We build timber wall panels, and we buy, run and repair our own machines. We need a floor-mounted six-axis robot arm with a tool that picks up studs and nails them into wall frames, to replace hand framing.

1. Carry 155 kg on the tool flange, tool included, with its centre up to 300 mm out from the flange. Reach is 2.85 m from the turning axis to the wrist's centre.
2. Turn 170° either way, and make a half turn in 3 s, fully loaded and stretched out.
3. Take 38 × 89 mm studs on edge. Hold each while two nails go through the wall plate into its end, 25 and 64 mm above the table. Frames lie on open rails, the plate on the outer one, with free space beyond it. Also nail sheathing on a second, tilted table. Nails are coiled, 50 to 90 mm. Placing must repeat within 1 mm.
4. Tool flange to ISO 9409-1-160, M12. Tools are exchanged unattended and must never be dropped.
5. Our control cabinet gives motor power from 400 V, 24 V and a fieldbus. Air is 6 bar.
6. The hall is unheated, 0 to 40 °C, and full of sawdust. A fence is the only guard.
7. Loss of power or air must not drop arm or timber, or fire a nail. One joint at a time must be freeable at the machine with the drives off.
8. At most 1,800 kg with everything that stands on the slab, which isn't flat. An arm that is lifted off must return within 1 mm at full reach.
9. A motor must be changeable within one shift without taking the arm apart. A full-speed overrun must not break a main part.
10. 400 a year, at about €60,000 each without the cabinet. The maker is a machine builder with a foundry and machine shop. It has no gear grinder, and its deburring drum takes only small plates.

# The design

**Ten kilonewton metres at the shoulder**

The worst case is the arm laid out level. The load weighs 155 × 9.81 = 1.52 kN. It hangs 1.125 + 1.393 + 0.2 + 0.3 = 3.02 m from the shoulder, which makes 4.6 kN m. With my estimates for the arm's own weight (200 kg of lower arm, 170 kg around the elbow, 100 kg of wrist), the total is about 10 kN m.

A cycloidal reducer of sensible size gives 4.9 kN m, so something must carry the rest. A counterweight half a metre behind the shoulder would need 7,650 / (9.81 × 0.5) = 1,560 kg, and the 1,800 kg limit rules it out. A gas cylinder would be lighter, but it loses pressure and the operator would have to refill it. I choose three nested steel springs in a rocking cast shell, pulling on a pin 190 mm from the shoulder axis. They pull 22 kN with the arm upright, where the pull passes through the axis and gives no torque. At 85° of lean they pull 41.5 kN on a lever of 185 mm, which is 7.7 kN m. I estimate that, upright or leaning forward, the drive is left with 4.8 kN m at most, at the rated load 300 mm out. When the lower arm leans back with the forearm level, springs and load turn it the same way, and at 65° the drive would have to hold about 5.6 kN m, so the controller limits the lean back under load.

The springs are my tightest part. The outer wire, 24 mm thick, sees 8 × 18,000 × 232 / (π × 24³) = 770 MPa before any correction for curvature, and the inner, 16 mm thick, 8 × 9,600 × 138 / (π × 16³) = 820 MPa. So the wire is 54SiCr6 at 1,700 MPa, shot-peened.

**One side, one reducer per joint**

A forked lower arm would need a second bearing at each end and would box in the elbow. A one-sided arm hangs on the reducers' own main bearings. The price is twist, because its middle plane lies 262 mm beside the arm's centre. A box section resists that well, even with two oval cable openings in its inner face: it is 292 by 186 mm near the shoulder, with 17 mm walls. Twelve M16 screws on a 196 mm circle hold it to the reducer. At the 12,250 N m peak each must carry 12,250 / 0.098 / 12 = 10.4 kN by friction. With 130 kN of preload and a friction of 0.15, each holds 19.5 kN.

The links are sand-cast ductile iron. Welded boxes would need jigs and stress relief for every arm, while at 400 a year the patterns are soon paid for. The cost aim also makes me repeat bought units. Axes 1, 2 and 3 use the same type of 5 kW motor, and axes 2 and 3 the same type of reducer, 192.75:1. At 90°/s the motor runs at 15 × 192.75 = 2,890 rpm, inside its 3,000. The elbow has to hold about 4.5 kN m of its 4.9, which is thin on guessed masses and must be redone with the real ones.

Axis 1 has to leave its middle free for cables, so its motor stands beside it and drives a hollow reducer through a gear pair, 175:1 in all. Stretched out, arm and load have an inertia of about 3,000 kg m². A peak of 7,800 N m gives 2.6 rad/s², so 100°/s is reached in 0.67 s and a half turn takes about 2.5 s.

**A hollow forearm without ground gears**

The wrist's cables run inside the forearm, so axis 4 must be hollow too. A second hollow reducer would do it, but cost decides for three spur stages of our own, 84:1, around a cast tube shaft in two taper roller bearings. The teeth are hobbed and case-hardened. Without a gear grinder, hardening leaves its distortion in the flanks, so the play has to be adjustable. The third shaft therefore runs in two eccentric cups, whose stems come out through housing and cover. With the gearbox shut, both are turned until 0.02 mm of play is left at the tightest tooth, and then locked. About 1.5 minutes of arc remain at the forearm. At the jaw tips, 885 mm from the axis with the wrist bent square, that is 0.4 mm.

Axes 4 and 5 each hold 1.52 kN × 0.5 m = 760 N m and are rated for 930. Motor 5 sits back in the fork and drives through two idlers to a flat reducer, 137:1 in all, which keeps the cheek slim. Motor 6 and its 121:1 reducer sit in the tilting head and give 410 N m.

Motor 6's two cables must cross axis 5, which turns 250° in all. Twisting them in so short a length would wear them out. They lie side by side in a rolling loop instead, between a fixed guide and a drum that turns with the motor. Both pieces are printed in PA12.

**Holding a stud while nailing it**

A nailer fixed beside a gripper could reach only one of the two nail heights without letting go of the stud. So two parallel grippers, 340 mm apart, hold the stud, and a nailer on a 300 mm electric slide comes down outside the outer rail. An air cylinder of 40 mm stroke presses it on the plate for each nail. A second nailer stands higher on an 80 mm feed, for sheathing. The arm turns it square to the tilted table.

The cage is 15 mm aluminium plate, doweled and screwed. In steel it would weigh nearly three times as much and eat into the payload. I allow 75 kg for the whole tool. The cage's large plates don't fit the deburring drum, so their edges are brushed by hand.

With the valves' coils off, the jaws are fed shut, both nailers are drawn back and their triggers are vented. Check valves in the grippers hold the jaws if the air fails. The tool changer is locked by a spring, and its unlocking air also passes a valve that only the tool stand can press. A wrong signal therefore can't drop a tool.

**Floor, overruns and repairs**

A 40 mm steel plate is levelled on jack screws, grouted and anchored. Its four pads are milled in one plane. Eight M24 bolts hold the base, and two of them pass through guide sleeves 800 mm apart. Their play of 0.02 mm to each side, at a radius of 400, lets the arm turn by 0.14 mm at full reach.

An overrun of axis 1 carries ½ × 3,000 × 1.75² = 4.6 kJ. A 40 mm steel pin should take that by bending at 8 kN m, and then be renewed. That needs 144 mm of travel, but it stands out only 110 mm and would slip over its lug first. The shoulder and elbow run against polyurethane blocks.

Assembly runs from the floor up: base and frame, lower arm, balancer, elbow unit, then the wrist from its own bench. The harness goes in before motor 1 and the valve shelf, which would block the screwdriver. One layshaft of axis 4 can't go in straight. It is moved in sideways in four steps, with 1.5 mm to spare at the tightest, and that needs a written instruction. Every motor has its own spigot and four screws. Reamed seats on neighbouring links take a gauge that finds each axis's zero again. Gearboxes have fill and drain plugs.

**Check against the brief**

- Load and reach: with the shoulder at its limit of 85°, 320 + 1,121 + 1,407 = 2,848 mm. That is 2.85 m to the nearest centimetre, met with nothing to spare. The load is missed where the lower arm leans back more than about 45° with the forearm level, as the shoulder then has to hold up to 5.6 kN m. With a tool on the flange, the controller therefore stops the lean back at 40°. The buyer has yet to say whether that is enough. Without one, 65° takes 5.6 − 1.52 × 0.87 = 4.3 kN m. Elsewhere it is to be tested: by estimate it uses 4.8 of 4.9 kN m at the shoulder, which is thin, as the pieces add up to some 110 kg more than I budgeted. That sum must be redone with the real masses, and above 4.9 the shoulder needs a larger reducer, for which its buffers must move outward, as they pass close round the present one.
- Turning: ±170°, met. Half turn: 2.5 s by estimate, to be tested.
- Nailing: the slide has to go down 83 and 122 mm and can go 175, met. The jaws close to 30 mm and the nailers take 50 to 90 mm coil nails, met. Sheathing on the tilted table: to be tested. Placing within 1 mm: to be tested. Axis 4 alone uses 0.4 mm.
- Flange: hole circle, threads, recess and the outside of 200 mm follow the standard, met. At 130° of tilt so wide a flange would touch the fork, so axis 5 stops at 125°, about 3 mm clear of it. Supplies: 400 V for the motors, 24 V and fieldbus for the rest, air at 6 bar, met. Tool exchange: locked by spring and stand valve, to be tested once the stand is drawn, which isn't in the model yet.
- Dust and cold: covers have gaskets, to be tested at 0 and 40 °C. How far off the fence must stand, and whether it stops a stray nail, has to be worked out.
- Power or air loss: every motor has a spring-applied brake, to be tested as a whole. Six buttons on the frame each free one joint, and they need the cabinet's 24 V. To free someone in a power cut, a 24 V battery of 2 Ah comes with the arm and plugs into the signal socket in place of the cabinet's cable. It feeds only the buttons' supply. Its plug has no contact for the socket's brake line, which frees all six joints at once. One brake and the boards draw 0.7 A, so it lasts nearly three hours.
- Mass: I budget 1,500 kg. Adding up the pieces comes nearer 1,610 kg. Both are under the 1,800 allowed, met.
- Return to place: 0.14 mm to either side from the sleeves. The height depends on clean pads, so it is to be tested.
- Motor change in a shift: to be tested. The arm has to be propped first, since each brake comes off with its motor. With the load off, the springs can throw it up (7.7 against 10 − 4.6 kN m), so for motor 2 the arm is locked upright, where they give no torque. A 20 mm shoulder screw of grade 12.9, which comes with the arm, goes through the frame's lifting pad into the lower arm and holds both ways. It is turned in by hand only, as its head meets the pad first and tightening it would pull the arm against the reducer's bearings. At a radius of 195 mm, 4.8 kN m make 25 kN, and over the gap of 14 mm they bend the screw with 440 MPa. A dead motor can't bring the arm upright. A hoist then has to lead it there while its brake is freed in short presses, as the springs may pull harder than the weight. Motor 6 is the slowest, as its cable drum comes out first.
- Overrun: to be tested on axes 2 and 3. Missed on axis 1, where the pin is spent each time and slips off too early: it needs a longer, stronger one, or buffers. Missed on axis 5, which has only the controller's limits and would drive the tool flange into the fork. It needs buffers, which take some more of its tilt. Axes 4 and 6 have no hard stops either, but they strike nothing when they turn too far. That can tear their cables and hoses, though no main part.
- Cost: not costed. It has to be priced piece by piece against the €60,000. Iron castings, shared motors and reducers and our own axis 4 gears serve it.
- Known weak spots: spring life, which I put at 0.94 of the fatigue limit over full strokes, and the unground gear flanks. The springs need a life test or thicker wire, the flanks a wear test under load.

Four things are still to be designed, and the model that follows has none of them. Next:

1. Settle the shoulder's and the elbow's torque, and with it the size of their reducers.
2. Size axis 5's buffers and set its tilt.
3. Redesign axis 1's stop.
4. Draw the tool stand.

Release waits for these and for the open points above.

design.py (build123d, millimetres) builds the pieces and their assembly, and ends with product, the parts list, where each made piece names the folder of its shop programs. Its other words: bodies: what moves as one, the first standing still; joins: how the copies of a body hold; joints: a tree, each at 0 in the pose drawn; loops: pins that close a linkage; couples: gears, screws, belts and cables; springs: their two ends; order: each copy with the way it comes from, and how far; show: about six seconds of the product at work; stands: false if it is held, hung or bolted down; mounted: what a wall, door or bench holds; yearly: how many are made in a year; spec: the ratings, loads, sizes and flows of such a product; drives: what moves each axis; tools: tool points with their payload; harnesses: wires and cables with their ends, holds and runs, cut to length; tolerances: datums, sizes and fits that matter, by piece. Part 1 of 6:

FILE: design.py
"""Six-axis arm, 155 kg at 2.85 m, with a timber framing tool. It works bolted down, inside a fence that is its only guard."""

import math
from collections import namedtuple
from types import SimpleNamespace

from build123d import *


# ---------------------------------------------------------------- shop standards
STOCK, LEAD_IN, LEAST_RADIUS, DRILL_ANGLE, JIG_ANGLE = 3, 0.8, 2, 140, 118
SLIP, CENTRING = 0.04, 0.02  # off a spigot that slides into its seat, and off one that centres a motor or reducer
PRESS, JOURNAL_FIT = 0.04, 0.01  # interference of wheels, bushes and large bearings, and of small bearings
CORD, GROOVE = 2, (3, 1.5)  # an O-ring's cord, and the width and depth of the groove that squeezes it by a quarter
GASKET, GASKET_SEATED, FOAM, FOAM_SEATED = 1, 0.8, 3, 2  # flat rubber on machined faces, closed-cell foam on cast ones
DOWEL_LENGTHS, DOWEL_OVERSIZE = {6: 16, 8: 20, 12: 28}, {6: 0.012, 8: 0.015, 12: 0.018}  # ISO 8734, hardened; m6 in reamed H7 holes
DIAMOND_HEADS = {6: (5.92, 1), 8: (7.94, 1.6), 12: (11.94, 2.5)}  # of diamond pins: across the two lands, and a land's width
PITCH = {3: 0.5, 4: 0.7, 5: 0.8, 6: 1, 8: 1.25, 10: 1.5, 12: 1.75, 16: 2, 20: 2.5, 24: 3}
TAP_DRILL = {3: 2.5, 4: 3.3, 5: 4.2, 6: 5, 8: 6.8, 10: 8.5, 12: 10.2, 16: 14, 20: 17.5, 24: 21}
CLEARANCE = {3: 3.4, 4: 4.5, 5: 5.5, 6: 6.6, 8: 9, 10: 11, 12: 13.5, 16: 17.5, 20: 22, 24: 26}
COUNTERBORE = {4: 8, 5: 10, 6: 11, 8: 15, 10: 18, 12: 20, 16: 26}
CAP_HEAD = {3: (5.5, 2.5), 4: (7, 3), 5: (8.5, 4), 6: (10, 5), 8: (13, 6), 10: (16, 8), 12: (18, 10), 16: (24, 14)}  # ISO 4762: head, key
WASHERS = {8: (8.4, 16, 1.6), 10: (10.5, 20, 2), 12: (13, 24, 2.5), 24: (25, 44, 4)}  # ISO 7089
KEYS = {16: (5, 2.3), 19: (6, 2.8), 25: (8, 3.3), 28: (8, 3.3), 30: (8, 3.3)}  # DIN 6885: shaft, key width, depth in the hub
CLAMP_HOLE = 8  # for holding castings on the machine's table

# A bolted joint: the way its heads look, the level under the heads, the level where the threads begin, and its spots.
Bolts = namedtuple("Bolts", "size length way head face spots")
Motor = namedtuple("Motor", "flange body length spigot circle screw shaft reach rotor stator watts torque peak grams")
# Dowels stand half their length out of the face, toward the way. The last is a diamond pin, which sets only the angle about the first or, if it is alone, about the pilot.
Dowels = namedtuple("Dowels", "size way face spots diamond", defaults=[True])
Reducer = namedtuple("Reducer", "flange body nose back length circle count screw carrier pilot out_circle out_count out_screw ratio rated grams")
Gear = namedtuple("Gear", "module teeth width thinned", defaults=[0.04])
Clip = namedtuple("Clip", "bore way level spot turn")
# A pair of buffer blocks on the lower arm: sizes along their travel, radially and along the axis, their middle plane, the axis, and their angles from upright
Buffer = namedtuple("Buffer", "length width height level spot angles")


def polar(radius, angle, spot=(0, 0)):
    return (spot[0] + radius * math.cos(math.radians(angle)), spot[1] + radius * math.sin(math.radians(angle)))


def ring(circle, count, spot=(0, 0), turn=0):
    """Spots on a bolt circle, half a pitch off the first axis."""
    return [polar(circle / 2, turn + (k + 0.5) * 360 / count, spot) for k in range(count)]


def grid(us, vs, spot=(0, 0)):
    return [(spot[0] + u, spot[1] + v) for u in us for v in vs]


def oblong(u0, u1, v0, v1, r):
    """An outline is a list of circles (u, v, radius) that it runs round anticlockwise; a negative radius is a hollow."""
    return [(u0 + r, v0 + r, r), (u1 - r, v0 + r, r), (u1 - r, v1 - r, r), (u0 + r, v1 - r, r)]


def square(side, r, spot=(0, 0)):
    return oblong(spot[0] - side / 2, spot[0] + side / 2, spot[1] - side / 2, spot[1] + side / 2, r)


def disc(d, spot=(0, 0)):
    return [(*spot, d / 2)]


def rounded(points):
    """The outline of an anticlockwise polygon with rounded corners (u, v, radius)."""
    corners = []
    for k, (u, v, r) in enumerate(points):
        here = Vector(u, v)
        back, on = ((Vector(*points[i][:2]) - here).normalized() for i in (k - 1, (k + 1) % len(points)))
        centre = here + (back + on).normalized() * (r / math.sin(math.acos(back.dot(on)) / 2))
        corners.append((centre.X, centre.Y, r if on.cross(back).Z > 0 else -r))
    return corners


def centres(a, b):
    return a.module * (a.teeth + b.teeth) / 2


# ---------------------------------------------------------------- axes
PLATE, PAD_DEPTH = 40, 2  # the floor plate, and how far its four milled pads lie below its rolled face
SHOULDER = (320, 780)
LOWER_ARM, ELBOW_OFFSET, FOREARM, WRIST = 1125, 200, 1392.5, 200
POSE = (-90, 8, 7.5, 0, 74.5, 0)
RANGES = ((-170, 170), (-65, 85), (-180, 70), (-300, 300), (-125, 125), (-360, 360))
SPEEDS = (100, 90, 90, 170, 120, 190)

# ---------------------------------------------------------------- motors, reducers and gears, their insides
MAIN_MOTOR = Motor(174, 156, 285, 130, 200, 12, 28, 47, 104, 146, 5000, 32, 80, 25000)
MOTOR_4 = Motor(126, 116, 236, 110, 145, 8, 16, 55, 70, 104, 2500, 12, 28, 11000)
MOTOR_5 = Motor(110, 104, 180, 95, 130, 8, 19, 74, 68, 96, 2000, 8.5, 21, 6000)
MOTOR_6 = Motor(92, 86, 160, 80, 100, 6, 16, 30, 50, 72, 1200, 4.2, 12, 3300)
MOTOR_FLANGE, MOTOR_SPIGOT = 14, 5
REDUCER_1 = Reducer(440, 375, 52, 80, 125, 408, 24, 12, 330, 200, 290, 16, 16, 35, 3100, 70000)
REDUCER_2 = REDUCER_3 = Reducer(325, 284, 55, 85, 135, 304, 32, 12, 250, 120, 196, 12, 16, 192.75, 4900, 57000)
REDUCER_5 = Reducer(189, 160, 28, 46, 62, 174, 16, 8, 134, 70, 100, 12, 10, 41, 1000, 8500)
REDUCER_6 = Reducer(164, 135, 23, 37, 65, 150, 16, 6, 112, 50, 76, 8, 10, 121, 412, 6300)
PILOT = 5
PINION_1, CENTRE_GEAR = Gear(2.5, 22, 21), Gear(2.5, 110, 19)
PINION_4, FIRST_WHEEL = Gear(1.5, 22, 17), Gear(1.5, 78, 16)
SECOND_PINION, SECOND_WHEEL = Gear(2, 19, 27), Gear(2, 85, 22)
THIRD_PINION, TUBE_GEAR = Gear(2.5, 17, 43, 0.01), Gear(2.5, 90, 40, 0.01)
PINION_5, IDLER, WRIST_WHEEL = Gear(2, 30, 16), Gear(2, 56, 16), Gear(2, 100, 16)
# The third shaft of axis 4 runs in two eccentric cups, whose stems pass out through housing and cover. With the gearbox shut, both are turned to the same mark
# until 0.02 of play is left at the tube gear's tightest tooth, and locked by their nuts; 45 degrees move the shaft by 0.14. The faster stages keep 0.08, and the forearm has 1.5 minutes of arc.
CUP, CUP_BOTTOM, CUP_THREAD, CUP_WALL, ECCENTRICITY, END_FLOAT = 58, 7, 10, 14, 0.2, 0.3
B6204, B6304, NJ205, B61814 = (20, 47, 14), (20, 52, 15), (25, 52, 15), (70, 90, 10)
IDLER_SEAT, IDLER_HUB, CIRCLIP_GROOVE = B6204[1] - 0.025, (62, 6), (49.5, 1.85)  # P7 for a turning outer ring; DIN 472
B32926, B32928, GE40 = (130, 180, 32), (140, 190, 32), (40, 62, 28)

# ---------------------------------------------------------------- base
FOOT, FOOT_HEIGHT, UNDERSIDE, BASE_TOP, BASE_DECK = (377, 360), 50, 5, 260, 225
BOX_REAR, BOX_HALF, BOX_TOP, BOX_FLOOR, SHEET = -627, 215, 205, 26, 3
FIXED_STOP, STOP_FOOT, STOP_TOP = oblong(-292, -226, -21, 21, 6), oblong(-300, -228, -40, 40, 8), 304
FOOT_SPOTS = [polar(400, corner + side) for corner in (45, 135, 225, 315) for side in (-7.5, 7.5)]
ANCHOR_SPOTS = grid((-630, -130, 130), (-365, 365))
LEVELLING_SPOTS = grid((-560, 0, 375), (-370, 370))  # jack screws hold the plate level here until its grout has set
GUIDE_SLEEVE, SLEEVE_ENDS, SLEEVE_SPOTS = 36, (-8, 14), FOOT_SPOTS[1::4]  # round two opposite foot bolts
CABLE_TUBE, TUBE_SEAL, EARTH_SPOT = 100, (100, 125, 12), (-400, 72)
CARRIER_1_BOLTS = Bolts(16, 60, "-Z", BASE_DECK, BASE_TOP, ring(REDUCER_1.out_circle, REDUCER_1.out_count))
CABLE_TUBE_BOLTS = Bolts(6, 16, "-Z", BASE_DECK - 6, BASE_DECK, ring(124, 4))
BASE_LID_BOLTS = Bolts(6, 16, "+Z", BOX_TOP + SHEET, BOX_TOP, grid((-616, -522, -429, -335), (-200, 200)) + grid((-616, -335), (-67, 67)))
PANEL_BOLTS = Bolts(6, 16, "-X", BOX_REAR - SHEET, BOX_REAR, grid((-190, -95, 0, 95, 190), (32, 188)) + grid((-190, 190), (110,)))
LID, LID_OPENING = oblong(BOX_REAR - 12, -326, -BOX_HALF, BOX_HALF, 8), oblong(BOX_REAR + 20, -345, -BOX_HALF + 28, BOX_HALF - 28, 16)
PANEL, PANEL_OPENING = oblong(-201, 201, 20, 200, 6), oblong(-178, 178, 46, 174, 12)
NECK_BOSS, DRAIN_SPOT, SUMP_SPOT = 236, (0, 241), (0, -72)
POWER_SOCKETS, TOOL_SOCKET, SIGNAL_SOCKET, AIR_INLET = grid((-62, 62), (92,)), (-62, 148), (62, 148), (-480, -100)
POWER_SOCKET_HOLES = grid((-42, 42), (-16, 16))
POWER_SOCKET_BOLTS = Bolts(4, 10, "+X", BOX_REAR, BOX_REAR - SHEET, [(y + u, z + v) for y, z in POWER_SOCKETS for u, v in POWER_SOCKET_HOLES])

# ---------------------------------------------------------------- frame
SKIRT, GEAR_ROOF, DECK = BASE_TOP + REDUCER_1.back, 410, 435
CABLE_TUBE_TOP = DECK - 5
MOTOR_1_ANGLE = 120
MOTOR_1_SPOT = polar(centres(PINION_1, CENTRE_GEAR), MOTOR_1_ANGLE)
# The stop pin is made to give: it bends at 8 kN m, takes the 4.5 kJ of a full-speed overrun in 33 degrees, and is then renewed. Its deep seat and the base's lug bear that.
STOP_PIN_SPOT, STOP_PIN_SEAT, STOP_PIN, STOP_PIN_SHANK = (250, 0), 385, 40, 80
HUB_2 = -130  # the face between reducer 2 and the lower arm
TOWER_FACE, MOTOR_2_FACE, TOWER_RIM = HUB_2 + REDUCER_2.back, 50, 80
POD_FACE, POD_FLOOR = 250, 92
TOWER = [(*SHOULDER, 178), (95, 440, 25), (232, 440, 35)]
POD = rounded([(-55, 420, 12), (215, 412, 60), (325, 470, 50), (295, 672, 25), (105, 682, 25)])
POD_ROOM = rounded([(66, 440, 14), (215, 440, 40), (300, 484, 30), (275, 650, 14), (118, 658, 14), (66, 572, 20)])
POD_LID = rounded([(-42, 425, 8), (214, 417, 56), (320, 473, 46), (291, 667, 21), (108, 677, 21)])
BALANCER_Y, TRUNNION, EAR_GAP, EAR = -195, (-285, 660), 155, 34
PIN, PIN_HEAD, PIN_CIRCLE, THRUST_FACE = 40, 8, 60, 153.5
CASE_1_BOLTS = Bolts(12, 50, "-Z", BASE_TOP + REDUCER_1.nose, SKIRT, ring(REDUCER_1.circle, REDUCER_1.count))
STOP_PIN_BOLTS = Bolts(8, 35, "+X", STOP_PIN_SPOT[0] + 43, STOP_PIN_SPOT[0] + STOP_PIN / 2, [(0, STOP_PIN_SEAT + 26)])
MOTOR_1_BOLTS = Bolts(12, 30, "+Z", DECK + MOTOR_FLANGE + WASHERS[12][2], DECK, ring(MAIN_MOTOR.circle, 4, MOTOR_1_SPOT))
CASE_2_BOLTS = Bolts(12, 60, "-Y", HUB_2 + REDUCER_2.nose, TOWER_FACE, ring(REDUCER_2.circle, REDUCER_2.count, SHOULDER))
MOTOR_2_BOLTS = Bolts(12, 30, "+Y", MOTOR_2_FACE + MOTOR_FLANGE, MOTOR_2_FACE, ring(MAIN_MOTOR.circle, 4, SHOULDER))
POD_LID_BOLTS = Bolts(6, 16, "+Y", POD_FACE + SHEET, POD_FACE, [(52, 436), (205, 428), (307, 490), (280, 657), (113, 667), (74, 600), (54, 560), (0, 445)])
TRUNNION_BOLTS = [Bolts(6, 20, way, BALANCER_Y + side * (EAR_GAP + EAR + PIN_HEAD), BALANCER_Y + side * (EAR_GAP + EAR), ring(PIN_CIRCLE, 4, TRUNNION))
                  for way, side in (("+Y", 1), ("-Y", -1))]
CABLE_GUIDE_BOLTS = TRUNNION_BOLTS[1]._replace(head=TRUNNION_BOLTS[1].head - SHEET)
BOARD, STANDOFF, SPACER = 1.6, 10, 11
MEASURING_SPOT, MEASURING_SIZE = (185, 535), (160, 110)
MEASURING_HOLES = grid((-74, 0, 74), (-49, 49))
MEASURING_SOCKETS = {**dict(zip((1, 2, 7, 3, 4, 5, 6, 8), grid((-52, -22, 22, 52), (-42,)) + grid((-52, -22, 22, 52), (42,)))), 9: (72, -28)}
RELEASE_SPOT, RELEASE_SIZE, BUTTON_PITCH = (155, 525), (56, 130), 17
RELEASE_HOLES = grid((-22, 22), (-59, 0, 59))
BUTTON_GUARD, GUARD_GAP = (110, 35, 24), 26  # length, height and foot of the two fins beside the brake buttons
BUTTON_GUARD_BOLTS = Bolts(4, 10, "+Y", POD_FACE + 2 * SHEET, POD_FACE + SHEET, grid((-43, 43), (-40, 40), RELEASE_SPOT))
HATCH_SPOT, HATCH = (259, 525), oblong(231, 287, 482, 568, 5)  # over the battery's plug
HATCH_OPENING = oblong(243, 275, 494, 556, 8)
HATCH_BOLTS = Bolts(4, 10, "+Y", POD_FACE + 2 * SHEET + GASKET_SEATED, POD_FACE + SHEET, grid((-21, 21), (-36, 36), HATCH_SPOT))
BATTERY_SPOT = (200, 622)
BATTERY_BOLTS = Bolts(4, 10, "+Y", POD_FLOOR + 2, POD_FLOOR, grid((-42, 42), (0,), BATTERY_SPOT))
POD_ENTRY, ENTRY_SEAL, ENTRY_ENDS = (165, 625), 44, (56, 96)  # the cable opening in the pod's back
ENTRY_HOLES = {7: (0, 0), **{socket: polar(13, 60 * k) for k, socket in enumerate((2, 3, 4, 5, 6, 1))}}

# ---------------------------------------------------------------- lower arm: height, back, front, outer side, inner side, inner and outer chamfer
ARM_ROWS = [(0, -132, 132, -325, -172, 30, 45), (110, -124, 160, -342, -170, 30, 50), (220, -112, 180, -354, -168, 32, 55),
            (400, -110, 172, -366, -168, 32, 58), (620, -116, 157, -374, -168, 32, 58), (850, -124, 140, -378, -168, 30, 56),
            (1000, -128, 131, -378, -168, 30, 54), (LOWER_ARM, -129, 129, -374, -168, 30, 54)]
ARM_WALL, ARM_PARTING, ARM_INNER = 17, -262, -168
ELBOW = (0, LOWER_ARM)
HUB_3, HUB_WALL = -245, 33  # the face between reducer 3 and the lower arm
CRANK, CLEVIS, CLEVIS_OUTSIDE, CLEVIS_BORE, CRANK_CIRCLE, CRANK_SPIGOT = (-186, -37), 23, 58, 48, 66, 24
ARM_WINDOWS = [[(0, z - 12, 32), (0, z + 12, 32)] for z in (505, 722)]
ARM_BOSSES = grid((-65, 70), (435, 572))
OUTER_BOSSES = grid((-35, 55), (640, 900))
TIE_MOUNT_BOLTS = Bolts(6, 16, "+X", 164, 160, [(ARM_PARTING, 618)])
CARRIER_2_BOLTS = Bolts(16, 60, "-Y", HUB_2 - HUB_WALL, HUB_2, ring(REDUCER_2.out_circle, REDUCER_2.out_count))
CARRIER_3_BOLTS = Bolts(16, 60, "-Y", HUB_3 - HUB_WALL + 4, HUB_3, ring(REDUCER_3.out_circle, REDUCER_3.out_count, ELBOW))
CRANK_BOLTS = Bolts(6, 20, "-Y", BALANCER_Y - CLEVIS_OUTSIDE - PIN_HEAD, BALANCER_Y - CLEVIS_OUTSIDE, ring(CRANK_CIRCLE, 4, CRANK))
EYE_BOLTS = Bolts(12, 120, "-Y", CRANK_BOLTS.head, BALANCER_Y + GE40[2] / 2 + CRANK_SPIGOT + 1, [CRANK])
ELBOW_RECESS = HUB_3 + 35
# The blocks are squeezed between cast lugs. At 55% they have taken 18 J a cm3 and press with 65 MPa: 3 kJ and 240 kN at the shoulder, 1.3 kJ and 115 kN at the elbow,
SHOULDER_BUFFER, ELBOW_BUFFER = Buffer(46, 50, 76, -92, (0, 0), (-12, 44)), Buffer(45, 44, 40, -186, ELBOW, (148.5, 211.5))
BUFFERS = {"Shoulder buffer": SHOULDER_BUFFER, "Elbow buffer": ELBOW_BUFFER}
BUFFER_RADIUS, OVERRUN, BUFFER_FOOT, STOP_2_FACE = 192, 0.5, 10, SHOULDER_BUFFER.level - SHOULDER_BUFFER.height / 2


def buffer_point(angle, ahead, out=0, spot=(0, 0)):
    """From the middle of a buffer block that stands at this angle: so far along its travel, and so far outward."""
    return polar(ahead, -angle, polar(BUFFER_RADIUS + out, 90 - angle, spot))


def stop_face(angle, ahead, outs, spot=(0, 0)):
    """The corners of a lug's face that lies square to a buffer block."""
    return [(*buffer_point(angle, ahead, out, spot), 3) for out in outs]


# The lug between the shoulder's two blocks
CROWN_ANGLE, CROWN_FACE = sum(SHOULDER_BUFFER.angles) / 2, SHOULDER_BUFFER.level + SHOULDER_BUFFER.height / 2
CROWN = [*stop_face(SHOULDER_BUFFER.angles[1], -SHOULDER_BUFFER.length / 2, (-25, 26)), (*buffer_point(CROWN_ANGLE, 0, 30), 150),
         *stop_face(SHOULDER_BUFFER.angles[0], SHOULDER_BUFFER.length / 2, (26, -25)), (*buffer_point(CROWN_ANGLE, 0, -20), 100)]
# While motor 2 is off, a shoulder screw 20x120 with M16 thread locks the upright arm: it goes through the frame's lifting pad into that lug
ARM_LOCK, ARM_LOCK_POINT, LIFTING_PAD = 20, (8, 0, 3), (-40, 30)

# ---------------------------------------------------------------- balancer, along x from its trunnions
SHELL, SHELL_BORE, SHELL_REAR, SHELL_FRONT, SPRING_SEAT, SHELL_BOSS = 290, 262, -195, 290, 273, 150.5
ROD, PISTON_FACE, EYE_NECK, EYE_WIDTH, GUIDE = 50, SHELL_REAR + 16, 86, 40, 72
SHELL_FLANGE, TRUNNION_BUSH, SHELL_TAPER = square(296, 70), 18, 11  # the taper clears the lower arm when that squeezes its rear buffer
END_PLATE_BOLTS = Bolts(10, 30, "-X", SHELL_REAR - 12, SHELL_REAR, [polar(160, corner + side) for corner in (45, 135, 225, 315) for side in (-11, 11)])
END_CAP_BOLTS = Bolts(6, 16, "-X", SHELL_REAR - 18, SHELL_REAR - 12, ring(112, 4))
GUIDE_BOLTS = Bolts(10, 30, "+X", SHELL_FRONT + 17, SHELL_FRONT, ring(108, 6))
PISTON, PISTON_HUB, NUT_SEAT, ROD_END = 14, PISTON_FACE + 32, PISTON_FACE + 8, 341
GUIDE_NOSE = SHELL_FRONT + 23
# The rod is held by its flats while the piston nut is tightened to 450 N m and the eye to 600, which preloads each with 100 kN, 2.4 times the greatest pull.
# The eye is then locked by a pin through the stud's plain tip; the two are drilled together for it
ROD_THREAD, ROD_STUD, ROD_TIP, ROD_RELIEF, ROD_FLATS = (30, 2), 34, (27, 12), (27, 5, 2), (46, 19)
LOCK_PIN, LOCK_PIN_LEVEL = 6, ROD_STUD + 7
# Outside, wire, active coils and free length. Together they pull 22 kN with the arm upright and 41.5 kN at full lean: 2150, 4800 and 7650 N m on axis 2 at 20, 45 and 85 degrees.
SPRINGS = {"Outer spring": (256, 24, 6.75, 700), "Middle spring": (201, 20, 8.5, 675), "Inner spring": (154, 16, 11, 665)}
SPRING_WIRE = "54SiCr6, quenched and tempered to 1700 MPa"
SPRING_STEP = 3  # each spring is centred by a step of the piston inside it, and by a step of the shell round it
SPRING_SHIFTS = dict(zip(SPRINGS, (-SPRING_STEP, 0, SPRING_STEP)))

# ---------------------------------------------------------------- arm housing, from axis 3
TUBE_AXIS = (0, ELBOW_OFFSET)
HOUSING_FACE, MOTOR_3_FACE = HUB_3 + REDUCER_3.back, HUB_3 + MOTOR_2_FACE - HUB_2
HOUSING_FRONT, FRONT_BEARING, REAR_BEARING, MOTOR_4_FACE = 212, 160, -180, -166
CASE_FLOOR, CASE_SPLIT, COVER_ROOF, COVER_BACK = -200, -226, -271, -293
THIRD_ANGLE, SECOND_ANGLE = -23, 47
THIRD_SHAFT = polar(centres(THIRD_PINION, TUBE_GEAR), THIRD_ANGLE, TUBE_AXIS)
SECOND_SHAFT = polar(centres(SECOND_PINION, SECOND_WHEEL), SECOND_ANGLE, THIRD_SHAFT)
MOTOR_4_SPOT = polar(centres(PINION_4, FIRST_WHEEL), -60, SECOND_SHAFT)
FIRST_PLANE, SECOND_PLANE, THIRD_PLANE = -205, -245, -203
# The second shaft's way, from its place outward: back until the first wheel lies between the case's rim and the second wheel, out of mesh, out from under that wheel, and away
SECOND_SHAFT_WAY = [(-22.5, 0, 0), (0, *polar(6, SECOND_ANGLE)), (0, *polar(50, 5)), (-100, 0, 0)]
GEAR_CASE = [(*TUBE_AXIS, 141), (*THIRD_SHAFT, 114), (255, 128, 50), (255, 232, 50), (*SECOND_SHAFT, 86)]
CASE_RIM = 22
FRONT_SEAL, REAR_SEAL = (160, 190, 15), (80, 100, 10)
CASE_3_BOLTS = Bolts(12, 60, "-Y", HUB_3 + REDUCER_3.nose, HOUSING_FACE, ring(REDUCER_3.circle, REDUCER_3.count))
MOTOR_3_BOLTS = Bolts(12, 30, "+Y", MOTOR_3_FACE + MOTOR_FLANGE, MOTOR_3_FACE, ring(MAIN_MOTOR.circle, 4))
MOTOR_4_BOLTS = Bolts(8, 25, "+X", MOTOR_4_FACE + MOTOR_FLANGE + WASHERS[8][2], MOTOR_4_FACE, ring(MOTOR_4.circle, 4, MOTOR_4_SPOT))
GEAR_COVER_BOLTS = Bolts(8, 40, "-X", CASE_SPLIT - 24, CASE_SPLIT,
                         [*(polar(130, a, TUBE_AXIS) for a in range(82, 259, 44)), polar(103, 270, THIRD_SHAFT), (205, 68), (283, 101), (294, 232), polar(75, 75, SECOND_SHAFT), (113, 313)])
COVER_DOWELS = Dowels(8, "-X", CASE_SPLIT, [polar(130, 192, TUBE_AXIS), (294, 160)])
JACKING = GEAR_COVER_BOLTS._replace(spots=[polar(130, 148, TUBE_AXIS), (294, 196)])  # threads that push the cover off its dowels
CUP_TURN = THIRD_ANGLE + 90  # the middle of the setting range; from there either way opens the second stage a little
CUP_SPOT = polar(-ECCENTRICITY, CUP_TURN, THIRD_SHAFT)
CUP_MOUTHS = {"+X": CASE_FLOOR, "-X": COVER_ROOF - END_FLOAT}  # by the way that the stem points
CUP_BACK = NJ205[2] + CUP_BOTTOM
CUP_SEAL, CUP_NUT, BALL_WASHER = NJ205[2] + 3, CUP_BACK + CUP_WALL, (10.5, 21, 4)  # the washer is DIN 6319 C, in a countersink
STOP_3_ENDS = [(ELBOW_BUFFER.angles[0] - RANGES[2][1] - OVERRUN, -ELBOW_BUFFER.length / 2), (ELBOW_BUFFER.angles[1] - RANGES[2][0] + OVERRUN, ELBOW_BUFFER.length / 2)]
STOP_3, STOP_3_FACE = rounded(stop_face(*STOP_3_ENDS[0], (-17, 23)) + stop_face(*STOP_3_ENDS[1], (23, -17))), -204
LEDGE, SHELF, SHELF_PLATE, CHIN = 292, 350, 12, -120
POST_SPOTS = [(185, -95), (185, 195), (-130, -95), (-130, 125)]
BRACKET_BOLTS = Bolts(8, 16, "-Z", CHIN - SHEET, CHIN, grid((99,), (-85, 15)))
CABLE_ARM_BOLTS = Bolts(8, 16, "-Z", CHIN - SHEET, CHIN, grid((-40, 20), (15,)))
SHELF_BOLTS = Bolts(8, 25, "+Z", SHELF + SHELF_PLATE, SHELF, POST_SPOTS)
VALVE_SPOT = (-40, 95)
VALVE_HOLES = grid((-35, 35), (-92, 92))

# ---------------------------------------------------------------- forearm, along axis 4
TUBE_END, TUBE_PILOT, TUBE_FLANGE, WRIST_FLANGE, FLANGE, FLANGE_CIRCLE, FLANGE_PILOT, TUBE_GEAR_CIRCLE = -217, 125, 575, 915, 208, 186, 150, 103
TUBE_WINDOW, WINDOW_PAD = rounded([(268, 0, 14), (295, -42, 20), (395, -42, 20), (422, 0, 14), (395, 42, 20), (295, 42, 20)]), 90
WINDOW_OPENING, TUBE_PAD = oblong(296, 390, -30, 30, 18), [(462, 0), (492, 0)]
TUBE_GEAR_BOLTS = Bolts(8, 35, "-X", THIRD_PLANE - TUBE_GEAR.width + 9, TUBE_END, ring(TUBE_GEAR_CIRCLE, 12))
# The shaft's dowel holes are reamed through the gear's ground ones, and the two stay a pair; the dowels are set with retaining compound
TUBE_GEAR_DOWELS = Dowels(8, "-X", TUBE_END, [polar(TUBE_GEAR_CIRCLE / 2, a) for a in (30, 150, 210, 330)], diamond=False)  # they alone bear the peak torque, at 210 MPa
TUBE_BOLTS = Bolts(10, 40, "-X", TUBE_FLANGE - 22, TUBE_FLANGE, ring(FLANGE_CIRCLE, 12))
EXTENDER_BOLTS = Bolts(10, 35, "-X", WRIST_FLANGE - 18, WRIST_FLANGE, ring(FLANGE_CIRCLE, 12))
WRIST_DOWELS = ring(FLANGE_CIRCLE, 2)
TUBE_DOWELS = Dowels(8, "+X", TUBE_FLANGE, WRIST_DOWELS[:1])  # with the pilot it carries the zero of axis 4 on to the wrist
WINDOW_BOLTS = Bolts(4, 12, "+Y", WINDOW_PAD + FOAM_SEATED + SHEET, WINDOW_PAD, [(282, 0), (403, -15), (403, 15)])

# ---------------------------------------------------------------- wrist, from its centre
FORK_BACK, FORK_GAP, TILT_HALF = WRIST_FLANGE - FOREARM, 86, 80
FORK_ROWS = [(FORK_BACK + 22, 102, 102, 96), (-400, 107, 104, 66), (-300, 109, 108, 48), (-160, 110, 114, 42)]  # x, half width, half height, corner
GEAR_FLOOR, GEAR_RIM, GEAR_PLANE, GEAR_COVER, CABLE_RIM, CABLE_COVER = -108, -128, -146, -180, 118, 166
GEAR_CHEEK = [(-100, -35, 99), (0, 0, 135), (-100, 35, 99), (-385, 35, 45), (-385, -35, 45)]
CABLE_CHEEK = [(0, 0, 88), (-385, 33, 55), (-385, -33, 55)]
IDLER_SPOTS = [(-centres(IDLER, WRIST_WHEEL) - k * centres(IDLER, IDLER), 0) for k in (0, 1)]
MOTOR_5_SPOT = (IDLER_SPOTS[1][0] - centres(IDLER, PINION_5), 0)
CARRIER_6, MOTOR_6_FACE, HUB_FACE = 150, 60, 168
TILT_FACE = CARRIER_6 - REDUCER_6.back
CASE_5_BOLTS = Bolts(8, 30, "-Y", -TILT_HALF - REDUCER_5.back, GEAR_FLOOR, ring(REDUCER_5.circle, REDUCER_5.count))
CARRIER_5_BOLTS = Bolts(10, 60, "-Y", -TILT_HALF - 49, -TILT_HALF, ring(REDUCER_5.out_circle, REDUCER_5.out_count))
MOTOR_5_BOLTS = Bolts(8, 25, "+Y", -FORK_GAP + MOTOR_FLANGE, -FORK_GAP, ring(MOTOR_5.circle, 4, MOTOR_5_SPOT))
WRIST_COVER_BOLTS = Bolts(8, 30, "-Y", GEAR_RIM - 17, GEAR_RIM, [(x, side * z) for side in (-1, 1)
                          for x, z in (*(polar(122, a) for a in (13, 39, 65, 91)), (-62, 121.5), (-122, 119), (-191, 105.5), (-260, 92), (-330, 78), (-400, 63))])
CABLE_COVER_BOLTS = Bolts(6, 20, "+Y", CABLE_RIM + 9, CABLE_RIM, [polar(79, -45), polar(79, 45), *grid(range(-395, 0, 80), (-79, 79))])
COVER_BOSSES, COVER_THREADS, COVER_PAD = grid((-115,), (-30, 30)), grid((-92,), (-30, 30)), CABLE_COVER - 17  # blind threads for the user's hose brackets, in pads under the roof
IDLER_STOP = GEAR_PLANE - B6204[2] - 0.1  # where the cover's bosses keep the idlers' bearings on their pins
# Motor 6's two cables cross axis 5 side by side like a clock spring, without twist: from a slot of the loop guide they turn back in a rolling loop
# and wind on to the cable drum, which turns with the motor. Their plugs lie in the drum's open top, right under the cable cover
DRUM, DRUM_NECK, DRUM_FOOT, DRUM_TOP, DRUM_SEAL, JOURNAL_BORE = 96, 48, MOTOR_6.body / 2, 150, 96, 60
LOOP_FLOOR, LOOP_CABLE, LOOP_WALL, LOOP_END = 124, 6.2, 2, -160
LOOP_ROOM, LOOP_SLOT = 55.8, (57.2, 64.2)  # radii
LOOP_LEVEL, TIE_SLOTS, PLUG_X, PLUG_LEVELS = 131.5, (LOOP_FLOOR, LOOP_FLOOR + 14), -27, {"m6": 131, "r6": 143}
GUIDE_TIES, DRUM_TIE = {"slot": (-151, 1), "loop": (-16, -1)}, -50  # how far along the guide and on which side; degrees round the drum
DRUM_BOLTS = Bolts(4, 12, "+Y", DRUM_FOOT + 5, DRUM_FOOT, grid((0,), (-18, 18)))
LOOP_GUIDE_BOLTS = Bolts(4, 10, "+Y", LOOP_FLOOR - 4.3, CABLE_RIM - GASKET_SEATED, grid((-50, -132), (-61.5, 61.5)))
JOURNAL_BOLTS = Bolts(6, 16, "+Y", CABLE_RIM - 8, CABLE_RIM - 14, ring(94, 6))
CASE_6_BOLTS = Bolts(6, 25, "+X", CARRIER_6 - REDUCER_6.nose, TILT_FACE, ring(REDUCER_6.circle, REDUCER_6.count))
HOSE_EYE, HOSE_ARM, GROMMET, DRESS_PACK_SIZE = (185, 0), 8, 26, 20
HOSE_ARM_BOLTS = CASE_6_BOLTS._replace(head=CASE_6_BOLTS.head + SHEET, spots=CASE_6_BOLTS.spots[::REDUCER_6.count - 1])
MOTOR_6_BOLTS = Bolts(6, 25, "-X", MOTOR_6_FACE - MOTOR_FLANGE, MOTOR_6_FACE, ring(MOTOR_6.circle, 4))
MOTOR_CAP_BOLTS = Bolts(5, 25, "-X", MOTOR_6_FACE - MOTOR_6.length - 19, MOTOR_6_FACE - MOTOR_6.length, grid((-18, 18), (-36, 36)))
FLANGE_BOLTS = Bolts(10, 50, "+X", WRIST - 19, CARRIER_6, ring(REDUCER_6.out_circle, REDUCER_6.out_count))
FLANGE_DOWELS, FLANGE_DOWEL = [(0, REDUCER_6.out_circle / 2)], (8, 40, 30)  # its shank passes flange and hub, which are reamed together, and its diamond head enters the reducer
TOOL_CIRCLE, TOOL_RECESS = 160, 100  # ISO 9409-1-160-11-M12

# ---------------------------------------------------------------- framing tool, from the flange, z up
ADAPTER, CHANGER_SPLIT, CAGE_TOP, CAGE_BOTTOM, CAGE_PLATE = -25, -70, -112, -580, 15
ADAPTER_DISC, TOOL_DOWEL = 200, (0, -TOOL_CIRCLE / 2)
CAGE_FRONT, CAGE_BACK, BRIDGE = 175, -170, -482
STUD_LINE, GRIPPER_YS, JAW_GAP, JAW_STROKE, JAW_TOP, JAW_LENGTH = -10, (-42, 298), 170, 70, -585, 100
NAILERS = ((-384, -540), (140, -336))  # the face that seats on the holder, and the height of the barrel
# The frame lies on the open rails of the framing table, its wall plate on the outer one. The low nailer comes down outside that rail, where body and holder hang below the frame,
# and its nose slide presses it on the plate. The high one stands out past the cage for sheathing and blocking: the arm turns it square to the work, and its feed presses it on.
LIFT_Y, LIFT_STROKE, LIFT_SLIDER, NOSE_STROKE, FEED_STROKE, HOLDER = -365, (-175, 125), (115, 215), (0, 40), (0, 80), 12
STUD, STUD_TOP, END_NAILS = (38, 89), -598, (64, 25)  # as it is gripped, and its nails' heights over the table; the lift also reaches the low nail of a 140 stud
ADAPTER_BOLTS = Bolts(12, 30, "-Z", ADAPTER + 13, 0, ring(TOOL_CIRCLE, 6, turn=30))
MASTER_BOLTS = Bolts(10, 50, "-Z", ADAPTER - 34, ADAPTER, ring(125, 6))
# The changer's unlock air passes a 3/2 valve that is flanged on its unlock port. Only the cam of the tool stand presses the valve's plunger, which lies between two guard ribs;
# anywhere else the port is shut off and vented, and the changer's spring keeps it locked whatever the valve terminal does
DOCK_FACE, DOCK_BACK, DOCK_SPOT, DOCK_PLUNGER, DOCK_STROKE = -42, -74, (84, -49), 10, 4
DOCK_BOLTS = Bolts(4, 25, "-Y", DOCK_FACE - 17, DOCK_FACE, grid((0,), (-13, 13), DOCK_SPOT))
COUPLER_BOLTS = Bolts(10, 35, "-Z", CAGE_TOP - CAGE_PLATE, CAGE_TOP, ring(125, 6, turn=30))
TOP_EDGE, BRIDGE_EDGE = CAGE_TOP - CAGE_PLATE / 2, BRIDGE - CAGE_PLATE / 2
BRIDGE_SCREWS = (-10, 12)
BRIDGE_SPOTS = [(y + side, BRIDGE_EDGE) for y in GRIPPER_YS for side in BRIDGE_SCREWS]
FRONT_BOLTS = Bolts(6, 30, "+X", CAGE_FRONT + CAGE_PLATE, CAGE_FRONT, grid((-48, 15, 83, 146), (TOP_EDGE,)))
BACK_BOLTS = Bolts(6, 30, "-X", CAGE_BACK - CAGE_PLATE, CAGE_BACK, grid((-310, -200, -90, 25, 140), (TOP_EDGE,)))
GRIPPER_BOLTS = Bolts(6, 25, "+Z", BRIDGE, BRIDGE - CAGE_PLATE, grid((-110, 110), (-14, 14), (STUD_LINE, 0)))
JAW_BOLTS = Bolts(6, 25, "-Z", -14, 0, grid((38,), (-10, 10)))
JAW_PAD, PAD_BOLTS = 42, Bolts(4, 12, "+X", 12.5, SHEET, grid((-11, 11), (22 - JAW_LENGTH,)))
# The dowels of the tool
COUPLER_DOWELS = Dowels(8, "-Z", CAGE_TOP, grid((-46, 46), (0,)))
MASTER_DOWELS = COUPLER_DOWELS._replace(face=ADAPTER, spots=COUPLER_DOWELS.spots[:1])
FRONT_DOWELS, BACK_DOWELS = Dowels(6, "+X", CAGE_FRONT, grid((-17, 115), (TOP_EDGE,))), Dowels(6, "-X", CAGE_BACK, grid((-280, 82), (TOP_EDGE,)))
BRIDGE_DOWEL = (sum(BRIDGE_SCREWS) / 2, BRIDGE_EDGE)
GUARD_BOLTS = Bolts(6, 20, "+X", -104, -110, grid((-318, -242), (TOP_EDGE,)))
LIFT_BOLTS = Bolts(6, 25, "-X", CAGE_BACK - CAGE_PLATE, CAGE_BACK, grid((-16, 16), (-150, -350, -550), (LIFT_Y, 0)))
FEED_BOLTS = Bolts(6, 25, "-X", CAGE_BACK - CAGE_PLATE, CAGE_BACK, grid((110, 200, 290), (-12, 12), (0, NAILERS[1][1])))
NAILER_BOLTS = Bolts(6, 25, "-Y", -HOLDER, 0, grid((-44, 44), (-44, 44)))
HOLDER_BOLTS = Bolts(6, 25, "-Y", -HOLDER, 0, grid((-92, -74), (-30, 30)))
NOSE_TABLE, NOSE_BODY = -103, (59, 145)
NOSE_BOLTS = Bolts(5, 40, "+X", NOSE_TABLE + 33, NOSE_TABLE, grid((70, 120), (-36, 36)))
TOOL_VALVE_SPOT = (-20, -346)
BOX_SPOT, BOX_SIZE = (72, -390), (96, 230, 100)
BOX_BOLTS = Bolts(4, 25, "-X", CAGE_FRONT, CAGE_FRONT + CAGE_PLATE, grid((-38, 38), (-101, 101), BOX_SPOT))
MODULE_BOLTS = Bolts(4, 25, "+X", CAGE_FRONT + CAGE_PLATE + 16, CAGE_FRONT + CAGE_PLATE, grid((10,), (-72, 72), BOX_SPOT))

# ---------------------------------------------------------------- cable clips: bore, seat and the way the cable runs
CLIPS = {
    "base": {"air": Clip(12, "+Z", 70, (-400, -82), 0), "main": Clip(24, "+Z", 70, (-400, -42), 0), "shoulder": Clip(22, "+Z", 70, (-400, 10), 0)},
    "frame": {"main": Clip(24, "+Z", 480, (66, -174), -62), "air": Clip(12, "+Z", 480, (28, -192), -62), "signals": Clip(16, "+Z", 480, (112, -152), -62),
              "shoulder": Clip(22, "-X", 40, (-10, 640), 270), "pod": Clip(16, "-X", 40, (62, 640), 0)},
    "lower arm": {"low": Clip(28, "+Y", -318, (0, 488), 270), "high": Clip(28, "+Y", -326, (0, 739), 270),
                  "air low": Clip(12, "+Y", -318, (0, 522), 90), "air high": Clip(12, "+Y", -326, (0, 705), 90)},
    "housing": {"top": Clip(28, "+Z", 310, (70, -8), 90), "side": Clip(28, "+Z", LEDGE, (140, 160), 70), "rear": Clip(16, "-Z", 62, (-200, 250), 180)},
    "shelf": {"in": Clip(12, "+Z", SHELF + SHELF_PLATE, (-25, -100), 90), "out": Clip(DRESS_PACK_SIZE, "+Z", SHELF + SHELF_PLATE, (245, 60), 0)},
    "fork": {"inside": Clip(16, "+Y", 0, (-272, 52), 150)},
    "fork top": {"dress": Clip(DRESS_PACK_SIZE, "+Z", 116, (-300, 20), 15)},
    "adapter": {"dress": Clip(DRESS_PACK_SIZE, "+Y", ADAPTER_DISC / 2, (0, ADAPTER / 2), 90)},
}

# Where the castings are screwed to the machine's table
CLAMPS = {
    "floor plate": grid((-270, 270), (-120, 120)) + grid((-120, 120), (-270, 270)),
    "base": [polar(458, corner + side) for corner in (45, 135, 225, 315) for side in (-2, 2)],
    "frame Z": [polar(204, a) for a in (165, 240, 255, 270, 330)],
    "frame Y": [(270, 968), (372, 968), (412, 609), (-250, 590), (-200, 530)],
    "lower arm": ring(146, 4) + ring(132, 4, ELBOW),
    "shell": [polar(166, corner + side) for corner in (45, 135, 225, 315) for side in (-3, 3)],
    "housing Y": [polar(153.5, a) for a in (11.25, 146.25, 168.75, 213.75, 225, 258.75, 281.25, 326.25, 348.75)],
    "housing X": [polar(134, 104, TUBE_AXIS), (59, 51.5), (166, 49.5), (255, 281), (160, 309.5)],
    "fork Y": [polar(124, -55), polar(124, 55), (-92, -123), (-92, 123)],
    "tilt": [spot for spot in CASE_6_BOLTS.spots if abs(spot[0]) < 20],
    "tube gear": ring(170, 4),
}


def set_in(corners, by):
    return [(u, v, r - by) for u, v, r in corners]


# O-rings in the faces that close the oil spaces: way, level and the groove's outer edge
FACE_SEALS = {
    "Base seal": ("+Z", BASE_TOP, disc(225)), "Cable tube seal": ("-Z", BASE_DECK, disc(112)), "Tilt seal": ("-Y", -TILT_HALF, disc(125)),
    "Tube gear seal": ("-Z", THIRD_PLANE - TUBE_END, disc(91)), "Gear cover seal": ("+X", CASE_SPLIT, set_in(GEAR_CASE, 16.5)),
    "Wrist cover seal": ("+Y", GEAR_RIM, set_in(GEAR_CHEEK, 19.5)),
}

# Each axis is at zero where two of these reamed seats, one on each link, stand in line and the calibration gauge's pins enter both: way, level and spot
CALIBRATION_SEATS = {
    "base": [("+Y", NECK_BOSS, DRAIN_SPOT)],
    "frame": [("+Y", 222, (0, SKIRT + 16)), ("+X", SHOULDER[0] + 177, (-25, SHOULDER[1]))],
    "lower arm": [("+X", 138, (HUB_2 - 15, 0)), ("-X", -135, (HUB_3 - 20, LOWER_ARM))],
    "housing": [("-X", -165, (HOUSING_FACE + 15, 0)), ("+Y", 115, (HOUSING_FRONT - 14, ELBOW_OFFSET))],
    "tube": [("+Y", 93, (HOUSING_FRONT + 11, 0))],
    "fork": [("+Z", 87, (0, FORK_GAP + 16))],
    "tilt": [("+Z", 68, (0, TILT_HALF - 11)), ("+Z", 82, (TILT_FACE - 12, 0))],
    "hub": [("+Z", 85, (HUB_FACE - 9, 0))],
}

# Fill, level and drain plugs: way, level as cast, spot, and the depth to the oil. Axis 1 drains through the base's neck and axis 2 under its motor;
# the other gearboxes are turned until one plug is lowest, and breathe through the other.
SPOT_FACE = 1.5
TILT_PLUG_SPOT = (72, 0)  # between the end of motor 6's spigot and the floor of its reducer's seat
OIL_PLUGS = {
    "base": [("-Y", -NECK_BOSS, DRAIN_SPOT, 160)],
    "frame": [*(("+Y", MOTOR_2_FACE + STOCK, spot, 40) for spot in ((320, 892), (425, 820))), ("+Y", TOWER_RIM, (345, 664), 76), ("+Z", DECK - 3, (-130, 20), 30)],
    "housing": [("+Y", MOTOR_3_FACE + STOCK, (-103, z), 52) for z in (-35, 35)],
    "gear cover": [("-X", COVER_ROOF - 10, (70, 280), 14), ("-X", COVER_ROOF - 10, (123, 80), 14)],
    "tilt": [("+Z", 80.5, TILT_PLUG_SPOT, 42), ("-Z", -80.5, TILT_PLUG_SPOT, 42)],
    "wrist cover": [("-Y", GEAR_COVER, (-214, 36), 18), ("-Y", GEAR_COVER, (-70, -68), 18)],
}


# ---------------------------------------------------------------- features
# A way is "+X" ... "-Z". A level is a coordinate along its axis; a spot is the other two, in the order x, y, z.

MACHINED = []  # the machined features of the piece last built, in order, for its programs
PENDING = {"faces": [], "seats": [], "holes": []}
CUT, KEEP = Mode.SUBTRACT, Mode.INTERSECT


def sign(way):
    return -1 if way[0] == "-" else 1


def opposite(way):
    return ("+" if way[0] == "-" else "-") + way[-1]


def point(way, level, spot=(0, 0)):
    xyz = list(spot)
    xyz.insert("XYZ".index(way[-1]), level)
    return Vector(*xyz)


def direction(way):
    return point(way, sign(way))


def plane(way, level):
    return {"X": Plane.YZ.offset(level), "Y": Plane.XZ.offset(-level), "Z": Plane.XY.offset(level)}[way[-1]]


def place(way, level, spot=(0, 0), turn=0):
    """A location whose z points along the way, turned from the first coordinate of a spot toward the second."""
    across = (0, 1, 0) if way[-1] == "X" else (1, 0, 0)
    return Plane(point(way, level, spot), across, direction(way)).location * Rot(0, 0, turn if way in ("+X", "-Y", "+Z") else -turn)

def tangents(corners, inset=0):
    """The arcs (start, middle, end, centre, radius) of an outline."""
    normals = []
    for (u0, v0, r0), (u1, v1, r1) in zip(corners, corners[1:] + corners[:1]):
        normals.append(math.atan2(v1 - v0, u1 - u0) - math.acos((r0 - r1) / math.hypot(u1 - u0, v1 - v0)))
    arcs = []
    for k, (u, v, r) in enumerate(corners):
        start = normals[k - 1]
        sweep = (normals[k] - start) % math.tau - (math.tau if r < 0 else 0)
        radius = r - inset
        if r > 0 and radius < min(r, LEAST_RADIUS) and len(corners) > 2:
            back = (LEAST_RADIUS - radius) / math.cos(sweep / 2)
            u, v, radius = u - back * math.cos(start + sweep / 2), v - back * math.sin(start + sweep / 2), LEAST_RADIUS
        arcs.append((*[(u + radius * math.cos(start + f * sweep), v + radius * math.sin(start + f * sweep)) for f in (0, 0.5, 1)], (u, v), radius))
    return arcs


def outline(corners, inset=0):
    """The sketch of an outline, set in by so much."""
    if len(corners) == 1:
        return Face(Wire.make_circle(corners[0][2] - inset, Plane(origin=corners[0][:2])))
    arcs, rim = tangents(corners, inset), []
    for arc, following in zip(arcs, arcs[1:] + arcs[:1]):
        rim += [Edge.make_three_point_arc(*arc[:3]), Edge.make_line(arc[2], following[0])]
    return Face(Wire(rim))


def prism(axis, corners, start, end, mode=Mode.ADD, inset=0):
    return extrude(plane(axis, start) * outline(corners, inset), abs(end - start), dir=point(axis, end - start).normalized(), mode=mode)


def block(x0, x1, y0, y1, z0, z1, mode=Mode.ADD):
    with Locations(((x0 + x1) / 2, (y0 + y1) / 2, (z0 + z1) / 2)):
        Box(abs(x1 - x0), abs(y1 - y0), abs(z1 - z0), mode=mode)


def drafted(axis, corners, levels, mode=Mode.ADD):
    """A cast body: one outline, set in at each of the levels (level, inset) or (level, inset, edge radius)."""
    index = "XYZ".index(axis[-1])
    with BuildPart() as body:
        loft([plane(axis, row[0]) * outline(corners, row[1]) for row in levels], ruled=True)
        for level, _, radius in (row for row in levels if len(row) == 3):
            fillet([e for e in body.edges() if all(abs(tuple(e @ t)[index] - level) < 0.01 for t in (0, 0.5, 1))], radius)
    add(body.part, mode=mode)


def turned(profile, axis="Z", spot=(0, 0), mode=Mode.ADD):
    """A body of revolution from its half section: (diameter, level) or (diameter, level, edge radius)."""
    with BuildSketch(Plane.XZ) as section:
        with BuildLine():
            Polyline([(row[0] / 2, row[1]) for row in profile], close=True)
        make_face()
        for d, level, radius in (row for row in profile if len(row) == 3):
            fillet(section.vertices().sort_by_distance((d / 2, level, 0))[0], radius)
    where = place("+" + axis, 0, spot)
    revolve(where * section.sketch.face(), Axis(where.position, direction("+" + axis)), mode=mode)


def note(kind, way, level, **sizes):
    MACHINED.append(SimpleNamespace(kind=kind, way=way, level=level, **sizes))


def sunk(way, level, spots, profile, kind="holes", on=Location()):
    """Lists one round shape (diameter, height over the level) at each spot."""
    with BuildPart() as cutter:
        turned(profile)
    PENDING[kind] += [on * place(way, level, spot) * cutter.part.solid() for spot in spots]


def machine():
    """Cuts the features listed so far: faces, then seats, then holes."""
    for cutters in PENDING.values():
        if cutters:
            add(cutters, mode=CUT)
        cutters.clear()


def faced(way, level, corners, rim=0, over=STOCK + 1, walled=False):
    """A milled face. rim: only so wide a border carries metal; walled: metal stands round it."""
    note("face", way, level, corners=corners, rim=rim, over=over, walled=walled)
    PENDING["faces"].append(prism(way, corners, level, level + sign(way) * over, Mode.PRIVATE))


def seat(way, level, d, depth, spots=((0, 0),), cored=0, lead=LEAD_IN, fit=True):
    """A bored seat with a flat floor and a lead-in. cored: the hole that is there already."""
    note("seat", way, level, d=d, depth=depth, spots=spots, cored=cored, lead=lead, fit=fit)
    mouth = [(d, -lead), (d + 2 * lead, 0)] if lead else [(d, 0)]
    sunk(way, level, spots, [(0, -depth), (d, -depth), *mouth, (0, 0)], "seats" if fit else "holes")


def lead_in(way, level, d, spots=((0, 0),)):
    """A chamfer on the mouth of a bore that was made from the other side."""
    note("lead", way, level, d=d, depth=LEAD_IN, spots=spots, lead=LEAD_IN)
    sunk(way, level, spots, [(0, -LEAD_IN - 1), (d - 2, -LEAD_IN - 1), (d + 2 * LEAD_IN, 0), (0, 0)])


def grooved(seal):
    way, level, corners = FACE_SEALS[seal]
    width, depth = GROOVE
    floor = level - sign(way) * depth
    note("groove", way, floor, corners=corners, width=width, over=depth)
    band = Face(outline(corners).outer_wire(), [outline(corners, width).outer_wire()])
    PENDING["holes"].append(extrude(plane(way, floor) * band, depth + 1, dir=direction(way), mode=Mode.PRIVATE))


def drill_point(d, angle=DRILL_ANGLE):
    return d / 2 / math.tan(math.radians(angle / 2))


def drilled(way, level, d, depth, spots, over=0, flat=False, angle=DRILL_ANGLE):
    """Drilled holes, or counterbores if flat. over: how far metal may stand above the level."""
    note("flat" if flat else "drill", way, level, d=d, depth=depth, spots=spots, over=over)
    sunk(way, level, spots, [(0, -depth - (0 if flat else drill_point(d, angle))), (d, -depth), (d, over), (0, over)], "seats" if flat else "holes")


def tapped(way, level, size, depth, spots, over=0, fine=0, beyond=0, on=Location()):
    """beyond: how far the drill goes past the thread, if not two pitches; on: the slanted face from which way, level and spots are measured."""
    core, deep = size - fine if fine else TAP_DRILL[size], depth + (beyond or 2 * (fine or PITCH[size]))
    note("tap", way, level, d=size, pitch=fine or PITCH[size], depth=depth, spots=spots, over=over, core=core, deep=deep, on=on)
    sunk(way, level, spots, [(0, -deep - drill_point(core)), (core, -deep), (core, -depth), (size, -depth), (size, over), (0, over)], on=on)


def reamed(way, level, d, depth, spots, over=0):
    core, deep = d - 0.15, depth + 1
    note("ream", way, level, d=d, depth=depth, spots=spots, over=over, core=core, deep=deep)
    sunk(way, level, spots, [(0, -deep - drill_point(core, JIG_ANGLE if d > 20 else DRILL_ANGLE)), (d, -deep), (d, over), (0, over)])


def threads_for(bolts, run_out=1.6, on=Location()):
    """The tapped holes of a bolted joint, so many pitches deeper than its screws."""
    engaged = bolts.length - abs(bolts.head - bolts.face)
    tapped(bolts.way, bolts.face, bolts.size, engaged + run_out * PITCH[bolts.size], bolts.spots, on=on)


def under_foam(bolts):
    """A joint whose threads begin behind a foam gasket."""
    return bolts._replace(face=bolts.face - sign(bolts.way) * FOAM_SEATED)


def dowel_holes(dowels, mate=False):
    """The reamed holes that dowels are pressed into, or the deeper ones of the piece that goes over them."""
    reamed(opposite(dowels.way) if mate else dowels.way, dowels.face, dowels.size, DOWEL_LENGTHS[dowels.size] / 2 + mate, dowels.spots)


def calibration_seats(piece):
    for way, level, spot in CALIBRATION_SEATS[piece]:
        reamed(way, level, 6, 6, [spot], over=STOCK)


def holes_for(bolts, sink=0, from_face=False):
    """The clearance holes of a bolted joint; sink: the depth of the counterbores."""
    grip = abs(bolts.head - bolts.face)
    if sink:
        drilled(bolts.way, bolts.head, COUNTERBORE[bolts.size], 0, bolts.spots, over=sink, flat=True)
    way, level = (opposite(bolts.way), bolts.face) if from_face else (bolts.way, bolts.head)
    drilled(way, level, CLEARANCE[bolts.size], grip + 1, bolts.spots)


def clamp_holes(way, level, depth, spots, d=CLAMP_HOLE):
    note("clamp", way, level, d=d, depth=depth, spots=spots, over=0)
    sunk(way, level, spots, [(0, -depth - drill_point(d, JIG_ANGLE)), (d, -depth), (d, 0), (0, 0)])


def clamp_sinks(way, face, spots, d=14):
    """Room for the clamping screws' heads under a face that is milled."""
    clamp_holes(way, face + sign(way) * (STOCK + 1), STOCK + 8, spots, d)


def boss(way, root, top, d, spots):
    """Round cast bosses with draft."""
    with BuildPart() as one:
        turned([(0, 0), (d + abs(top - root) / 8, 0), (d, abs(top - root), 2), (0, abs(top - root))])
    with Locations(*[place(way, root, spot) for spot in spots]):
        add(one.part)


def scallops(bolts, corners, height):
    """Cast notches in a cover's edge for its screws, down to 2 mm over their seats."""
    radius, rim, up = COUNTERBORE[bolts.size] / 2 + 1, outline(corners).outer_wire(), sign(bolts.way)
    for spot in bolts.spots:
        edge = rim.closest_points(Vector(spot))[0]
        drafted(bolts.way, [(*spot, radius), (edge.X, edge.Y, radius + 2)], [(bolts.head + 2 * up, 0), (bolts.head + up * height, -height / 25)], CUT)


def chamfered(profile):
    """A line of (diameter, level) or (diameter, level, chamfer) with its chamfers drawn."""
    line = []
    for k, (d, level, *edge) in enumerate(profile):
        if not edge:
            line.append((d, level))
            continue
        for other in (profile[k - 1], profile[(k + 1) % len(profile)]):
            toward = Vector((other[0] - d) / 2, other[1] - level).normalized() * edge[0]
            line.append((round(d + 2 * toward.X, 3), round(level + toward.Y, 3)))
    return line


def lathed(outside, inside=None, axis="Z", mouths=()):
    """A piece turned from bar: its outside and its bore, both in rising levels. mouths: the radii at the bore's two ends."""
    bore = inside or [(0, outside[0][1]), (0, outside[-1][1])]
    line = chamfered(outside + bore[::-1])
    split = sum(len(row) - 1 for row in outside)
    for k, radius in zip((-1, split), mouths):
        line[k] += (radius,)
    note("lathe", "+" + axis, 0, outside=line[:split], inside=line[split:][::-1] if inside else None)
    turned(line, axis)


def undercut(way, level, bore, d, width):
    """A groove turned in a bore, from a level toward the way."""
    note("undercut", way, level, bore=bore, d=d, width=width)
    sleeve(bore - 1, d, level, level + sign(way) * width, way[-1], mode=CUT)


def sleeve(bore, outside, start, end, axis="Z", spot=(0, 0), mode=Mode.ADD):
    turned([(bore, start), (outside, start), (outside, end), (bore, end)], axis, spot, mode)


def plate(axis, level, thickness, corners, windows=(), holes=()):
    """A flat blank cut from sheet, with its windows and the clearance holes of these joints."""
    windows = [*windows, *(disc(CLEARANCE[bolts.size], spot) for bolts in holes for spot in bolts.spots)]
    note("blank", "+" + axis, level, thickness=thickness, corners=corners, windows=windows)
    blank = Face(outline(corners).outer_wire(), [outline(window).outer_wire() for window in windows])
    extrude(plane(axis, level) * blank, thickness, dir=point(axis, 1))


def angle_bracket(corners, windows, flange, width, holes):
    """Sheet with one square bend along x: a face in XZ that hangs below z = 0, and a flange under z = 0 toward +y."""
    bend = 2 * SHEET
    note("angle", "+Z", 0, corners=corners, windows=windows, flange=flange, width=width, holes=holes)
    prism("Y", rounded([*corners, (width[1], 20, 1), (width[0], 20, 1)]), 0, SHEET)
    block(width[0] - 1, width[1] + 1, -1, SHEET + 1, -bend, 21, CUT)
    for window in windows:
        prism("Y", window, 0, SHEET, CUT)
    with BuildSketch(Plane.YZ.offset(width[0])) as section:
        with Locations((bend, -bend)):
            Circle(bend)
            Circle(SHEET, mode=CUT)
            Rectangle(bend, bend, align=(Align.MAX, Align.MIN), mode=KEEP)
        with Locations((bend, 0)):
            Rectangle(flange - bend, SHEET, align=(Align.MIN, Align.MAX))
    extrude(section.sketch, width[1] - width[0])
    for hole in holes:
        prism("Z", hole, -SHEET, 0, CUT)


def tip(gear):
    return gear.module * (gear.teeth + 2)
